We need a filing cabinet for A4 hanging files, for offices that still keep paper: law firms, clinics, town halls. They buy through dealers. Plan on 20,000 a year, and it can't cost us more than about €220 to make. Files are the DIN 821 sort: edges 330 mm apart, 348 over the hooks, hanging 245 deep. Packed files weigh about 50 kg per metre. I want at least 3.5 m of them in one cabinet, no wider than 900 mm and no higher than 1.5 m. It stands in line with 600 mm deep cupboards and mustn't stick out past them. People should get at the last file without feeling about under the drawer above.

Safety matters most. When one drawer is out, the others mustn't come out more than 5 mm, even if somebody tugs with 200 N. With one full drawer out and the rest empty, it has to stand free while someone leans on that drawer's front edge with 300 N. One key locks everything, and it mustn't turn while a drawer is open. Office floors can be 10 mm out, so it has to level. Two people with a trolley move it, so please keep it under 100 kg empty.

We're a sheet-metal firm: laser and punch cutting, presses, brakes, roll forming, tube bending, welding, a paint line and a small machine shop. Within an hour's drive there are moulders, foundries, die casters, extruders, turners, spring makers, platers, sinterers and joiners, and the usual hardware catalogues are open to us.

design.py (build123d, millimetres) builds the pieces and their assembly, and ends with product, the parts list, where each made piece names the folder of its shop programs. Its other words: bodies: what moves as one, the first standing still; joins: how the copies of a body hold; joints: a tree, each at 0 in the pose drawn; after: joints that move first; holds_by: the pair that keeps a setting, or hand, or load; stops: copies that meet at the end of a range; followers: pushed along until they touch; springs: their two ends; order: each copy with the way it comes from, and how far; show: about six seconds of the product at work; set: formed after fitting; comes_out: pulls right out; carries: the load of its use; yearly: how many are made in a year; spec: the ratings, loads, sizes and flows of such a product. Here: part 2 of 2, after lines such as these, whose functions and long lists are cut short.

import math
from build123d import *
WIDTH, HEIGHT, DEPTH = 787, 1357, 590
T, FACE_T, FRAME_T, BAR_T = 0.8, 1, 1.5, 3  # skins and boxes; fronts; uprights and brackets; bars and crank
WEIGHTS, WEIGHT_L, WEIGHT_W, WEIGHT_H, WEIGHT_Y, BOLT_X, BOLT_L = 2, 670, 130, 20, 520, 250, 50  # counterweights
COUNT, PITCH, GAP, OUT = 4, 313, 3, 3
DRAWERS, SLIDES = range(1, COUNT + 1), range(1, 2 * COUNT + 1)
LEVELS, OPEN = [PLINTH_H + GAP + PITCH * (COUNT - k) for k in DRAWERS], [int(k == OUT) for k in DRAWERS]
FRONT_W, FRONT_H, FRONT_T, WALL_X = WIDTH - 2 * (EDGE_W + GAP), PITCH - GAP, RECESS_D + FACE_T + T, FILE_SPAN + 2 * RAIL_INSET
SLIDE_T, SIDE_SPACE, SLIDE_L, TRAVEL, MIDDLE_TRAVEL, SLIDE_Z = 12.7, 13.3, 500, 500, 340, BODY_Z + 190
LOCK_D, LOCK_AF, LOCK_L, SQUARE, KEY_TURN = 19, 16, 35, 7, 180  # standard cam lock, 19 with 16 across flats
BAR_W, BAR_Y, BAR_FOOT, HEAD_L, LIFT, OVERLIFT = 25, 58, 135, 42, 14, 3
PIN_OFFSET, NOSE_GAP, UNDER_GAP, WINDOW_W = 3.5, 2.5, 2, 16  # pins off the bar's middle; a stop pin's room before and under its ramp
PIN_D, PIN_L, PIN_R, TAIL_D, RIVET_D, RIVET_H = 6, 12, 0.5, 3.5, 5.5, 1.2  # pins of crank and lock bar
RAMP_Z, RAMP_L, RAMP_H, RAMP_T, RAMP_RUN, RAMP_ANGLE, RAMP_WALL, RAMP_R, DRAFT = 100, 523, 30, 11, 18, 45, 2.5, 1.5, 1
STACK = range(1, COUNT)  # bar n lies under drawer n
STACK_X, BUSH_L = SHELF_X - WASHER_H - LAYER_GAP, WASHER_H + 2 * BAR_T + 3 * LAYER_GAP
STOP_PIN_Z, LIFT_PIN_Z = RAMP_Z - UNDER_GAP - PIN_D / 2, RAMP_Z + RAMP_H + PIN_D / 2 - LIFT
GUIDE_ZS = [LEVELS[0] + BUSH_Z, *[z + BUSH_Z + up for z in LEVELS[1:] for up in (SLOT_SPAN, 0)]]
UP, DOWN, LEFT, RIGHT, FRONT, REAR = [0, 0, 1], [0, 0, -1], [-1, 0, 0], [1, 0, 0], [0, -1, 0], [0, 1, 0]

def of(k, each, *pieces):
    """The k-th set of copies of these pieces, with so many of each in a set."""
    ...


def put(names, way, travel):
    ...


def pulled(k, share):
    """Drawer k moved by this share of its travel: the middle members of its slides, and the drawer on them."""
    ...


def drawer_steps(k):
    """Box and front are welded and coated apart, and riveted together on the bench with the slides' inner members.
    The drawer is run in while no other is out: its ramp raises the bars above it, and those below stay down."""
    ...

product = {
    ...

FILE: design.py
    "order": [
        *[{"group": f"side {n}", "steps": [{"put": [f"Side-{n}"]}, put([f"Stiffener-{n}", *of(n, 2, "Upright")], way, 40)]}
          for n, way in ((1, RIGHT), (2, LEFT))],
        *[{"group": f"foot rail {n}", "steps": [{"put": [f"Foot rail-{n}"]}, put(of(n, 2, "Weld nut"), DOWN, 30)]} for n in (1, 2)],
        {"group": "top", "steps": [{"put": ["Top-1"]}, {"put": ["Lock plate-1"], "path": [[0, 30, 0], [0, 0, -60]]}, put(["Stiffener-3"], DOWN, 60)]},
        {"group": "crank", "steps": [{"put": ["Crank-1"]}, put(["Crank pin-1"], REAR, 10)]},
        {"group": "bars", "steps": [{"put": ["Lock bar-1"]}, put(["Stop pin-1", *of(1, len(GUIDE_ZS), "Guide bush")], LEFT, 20),
                                    *[put([f"Interlock bar-{n}"], RIGHT, 20) for n in STACK], put(["Guide spacer-1", *of(1, 2 * len(STACK), "Guide washer")], RIGHT, 10)]},
        {"put": ["Base-1"]}, put(["@foot rail 1"], DOWN, 40), {"put": ["@foot rail 2"], "path": [[0, -14, 0], [0, 0, -40]]}, put(of(3, 2, "Weld nut"), DOWN, 40),
        put(["Back-1"], REAR, 200), put(["@side 1"], LEFT, 200), put(["@side 2"], RIGHT, 200), put(["Plinth-1"], FRONT, 100), put(["@top"], UP, 200),
        put(of(1, 4, "Levelling foot"), DOWN, 40),
        *[{"put": [name], "path": [[0, 0, 60], [0, -DEPTH, 0]]} for name in of(1, WEIGHTS, "Counterweight")], put(of(1, 2, "Weight bolt"), UP, 60),
        put(["Lock housing-1", "Lock plug-1"], FRONT, 50), put(["Badge-1"], FRONT, 10),
        *[{"put": [name], "path": [[0, 50, 0], [0, 0, -100]]} for name in ("Lock nut-1", "@crank", "Crank washer-1", "Crank screw, thread lock-1")],
        {"put": ["@bars"], "path": [[-12, 0, 0], [0, 20, 0], [-100, 0, 0], [0, 0, -50], [0, -100, 0]]}, put(of(1, len(GUIDE_ZS), "Guide rivet"), LEFT, 40),
        {"put": ["Bar spring-1"], "path": [[-30, 0, 0], [0, 0, 60]]},
        *[put(names, RIGHT if n % 2 else LEFT, 40) for n in SLIDES
          for names in (of(n, 1, "Outer member", "Middle member", "Middle fitting"), of(n, 2, "Slide rivet"))],
        *[step for k in (1, 2, 4, OUT) for step in drawer_steps(k)],
    ],
    "show": [{"move": pulled(OUT, -1), "seconds": 1.2}, {"move": {"key": KEY_TURN}, "seconds": 0.7}, {"move": {"key": 0}, "seconds": 0.7},
             {"move": pulled(1, 1), "seconds": 1.2}, {"move": pulled(1, 0), "seconds": 1.2}, {"move": pulled(OUT, 0), "seconds": 1.2}],
    "carries": [{"on": of(OUT, 1, "Drawer body") + of(OUT, 2, "Divider"), "newtons": 500}],
    "spec": {
        "size": [WIDTH, DEPTH + TRAVEL, HEIGHT],
        "grams": 121000,
        "loads": [{"on": "Interlock bar-1", "newtons": 220, "way": FRONT,
                   "at": [(STACK_X - BAR_T - PIN_L + WALL_X + RAMP_T) / 2, BAR_Y - PIN_OFFSET + PIN_D / 2, LEVELS[0] + STOP_PIN_Z + LIFT]}],
        "work": [{"drive": "key", "by": "finger", "out": "lock bar", "travel": LIFT},
                 {"drive": "drawer 4", "by": "hand", "out": "interlock bar 1", "travel": LIFT}],
    },
}
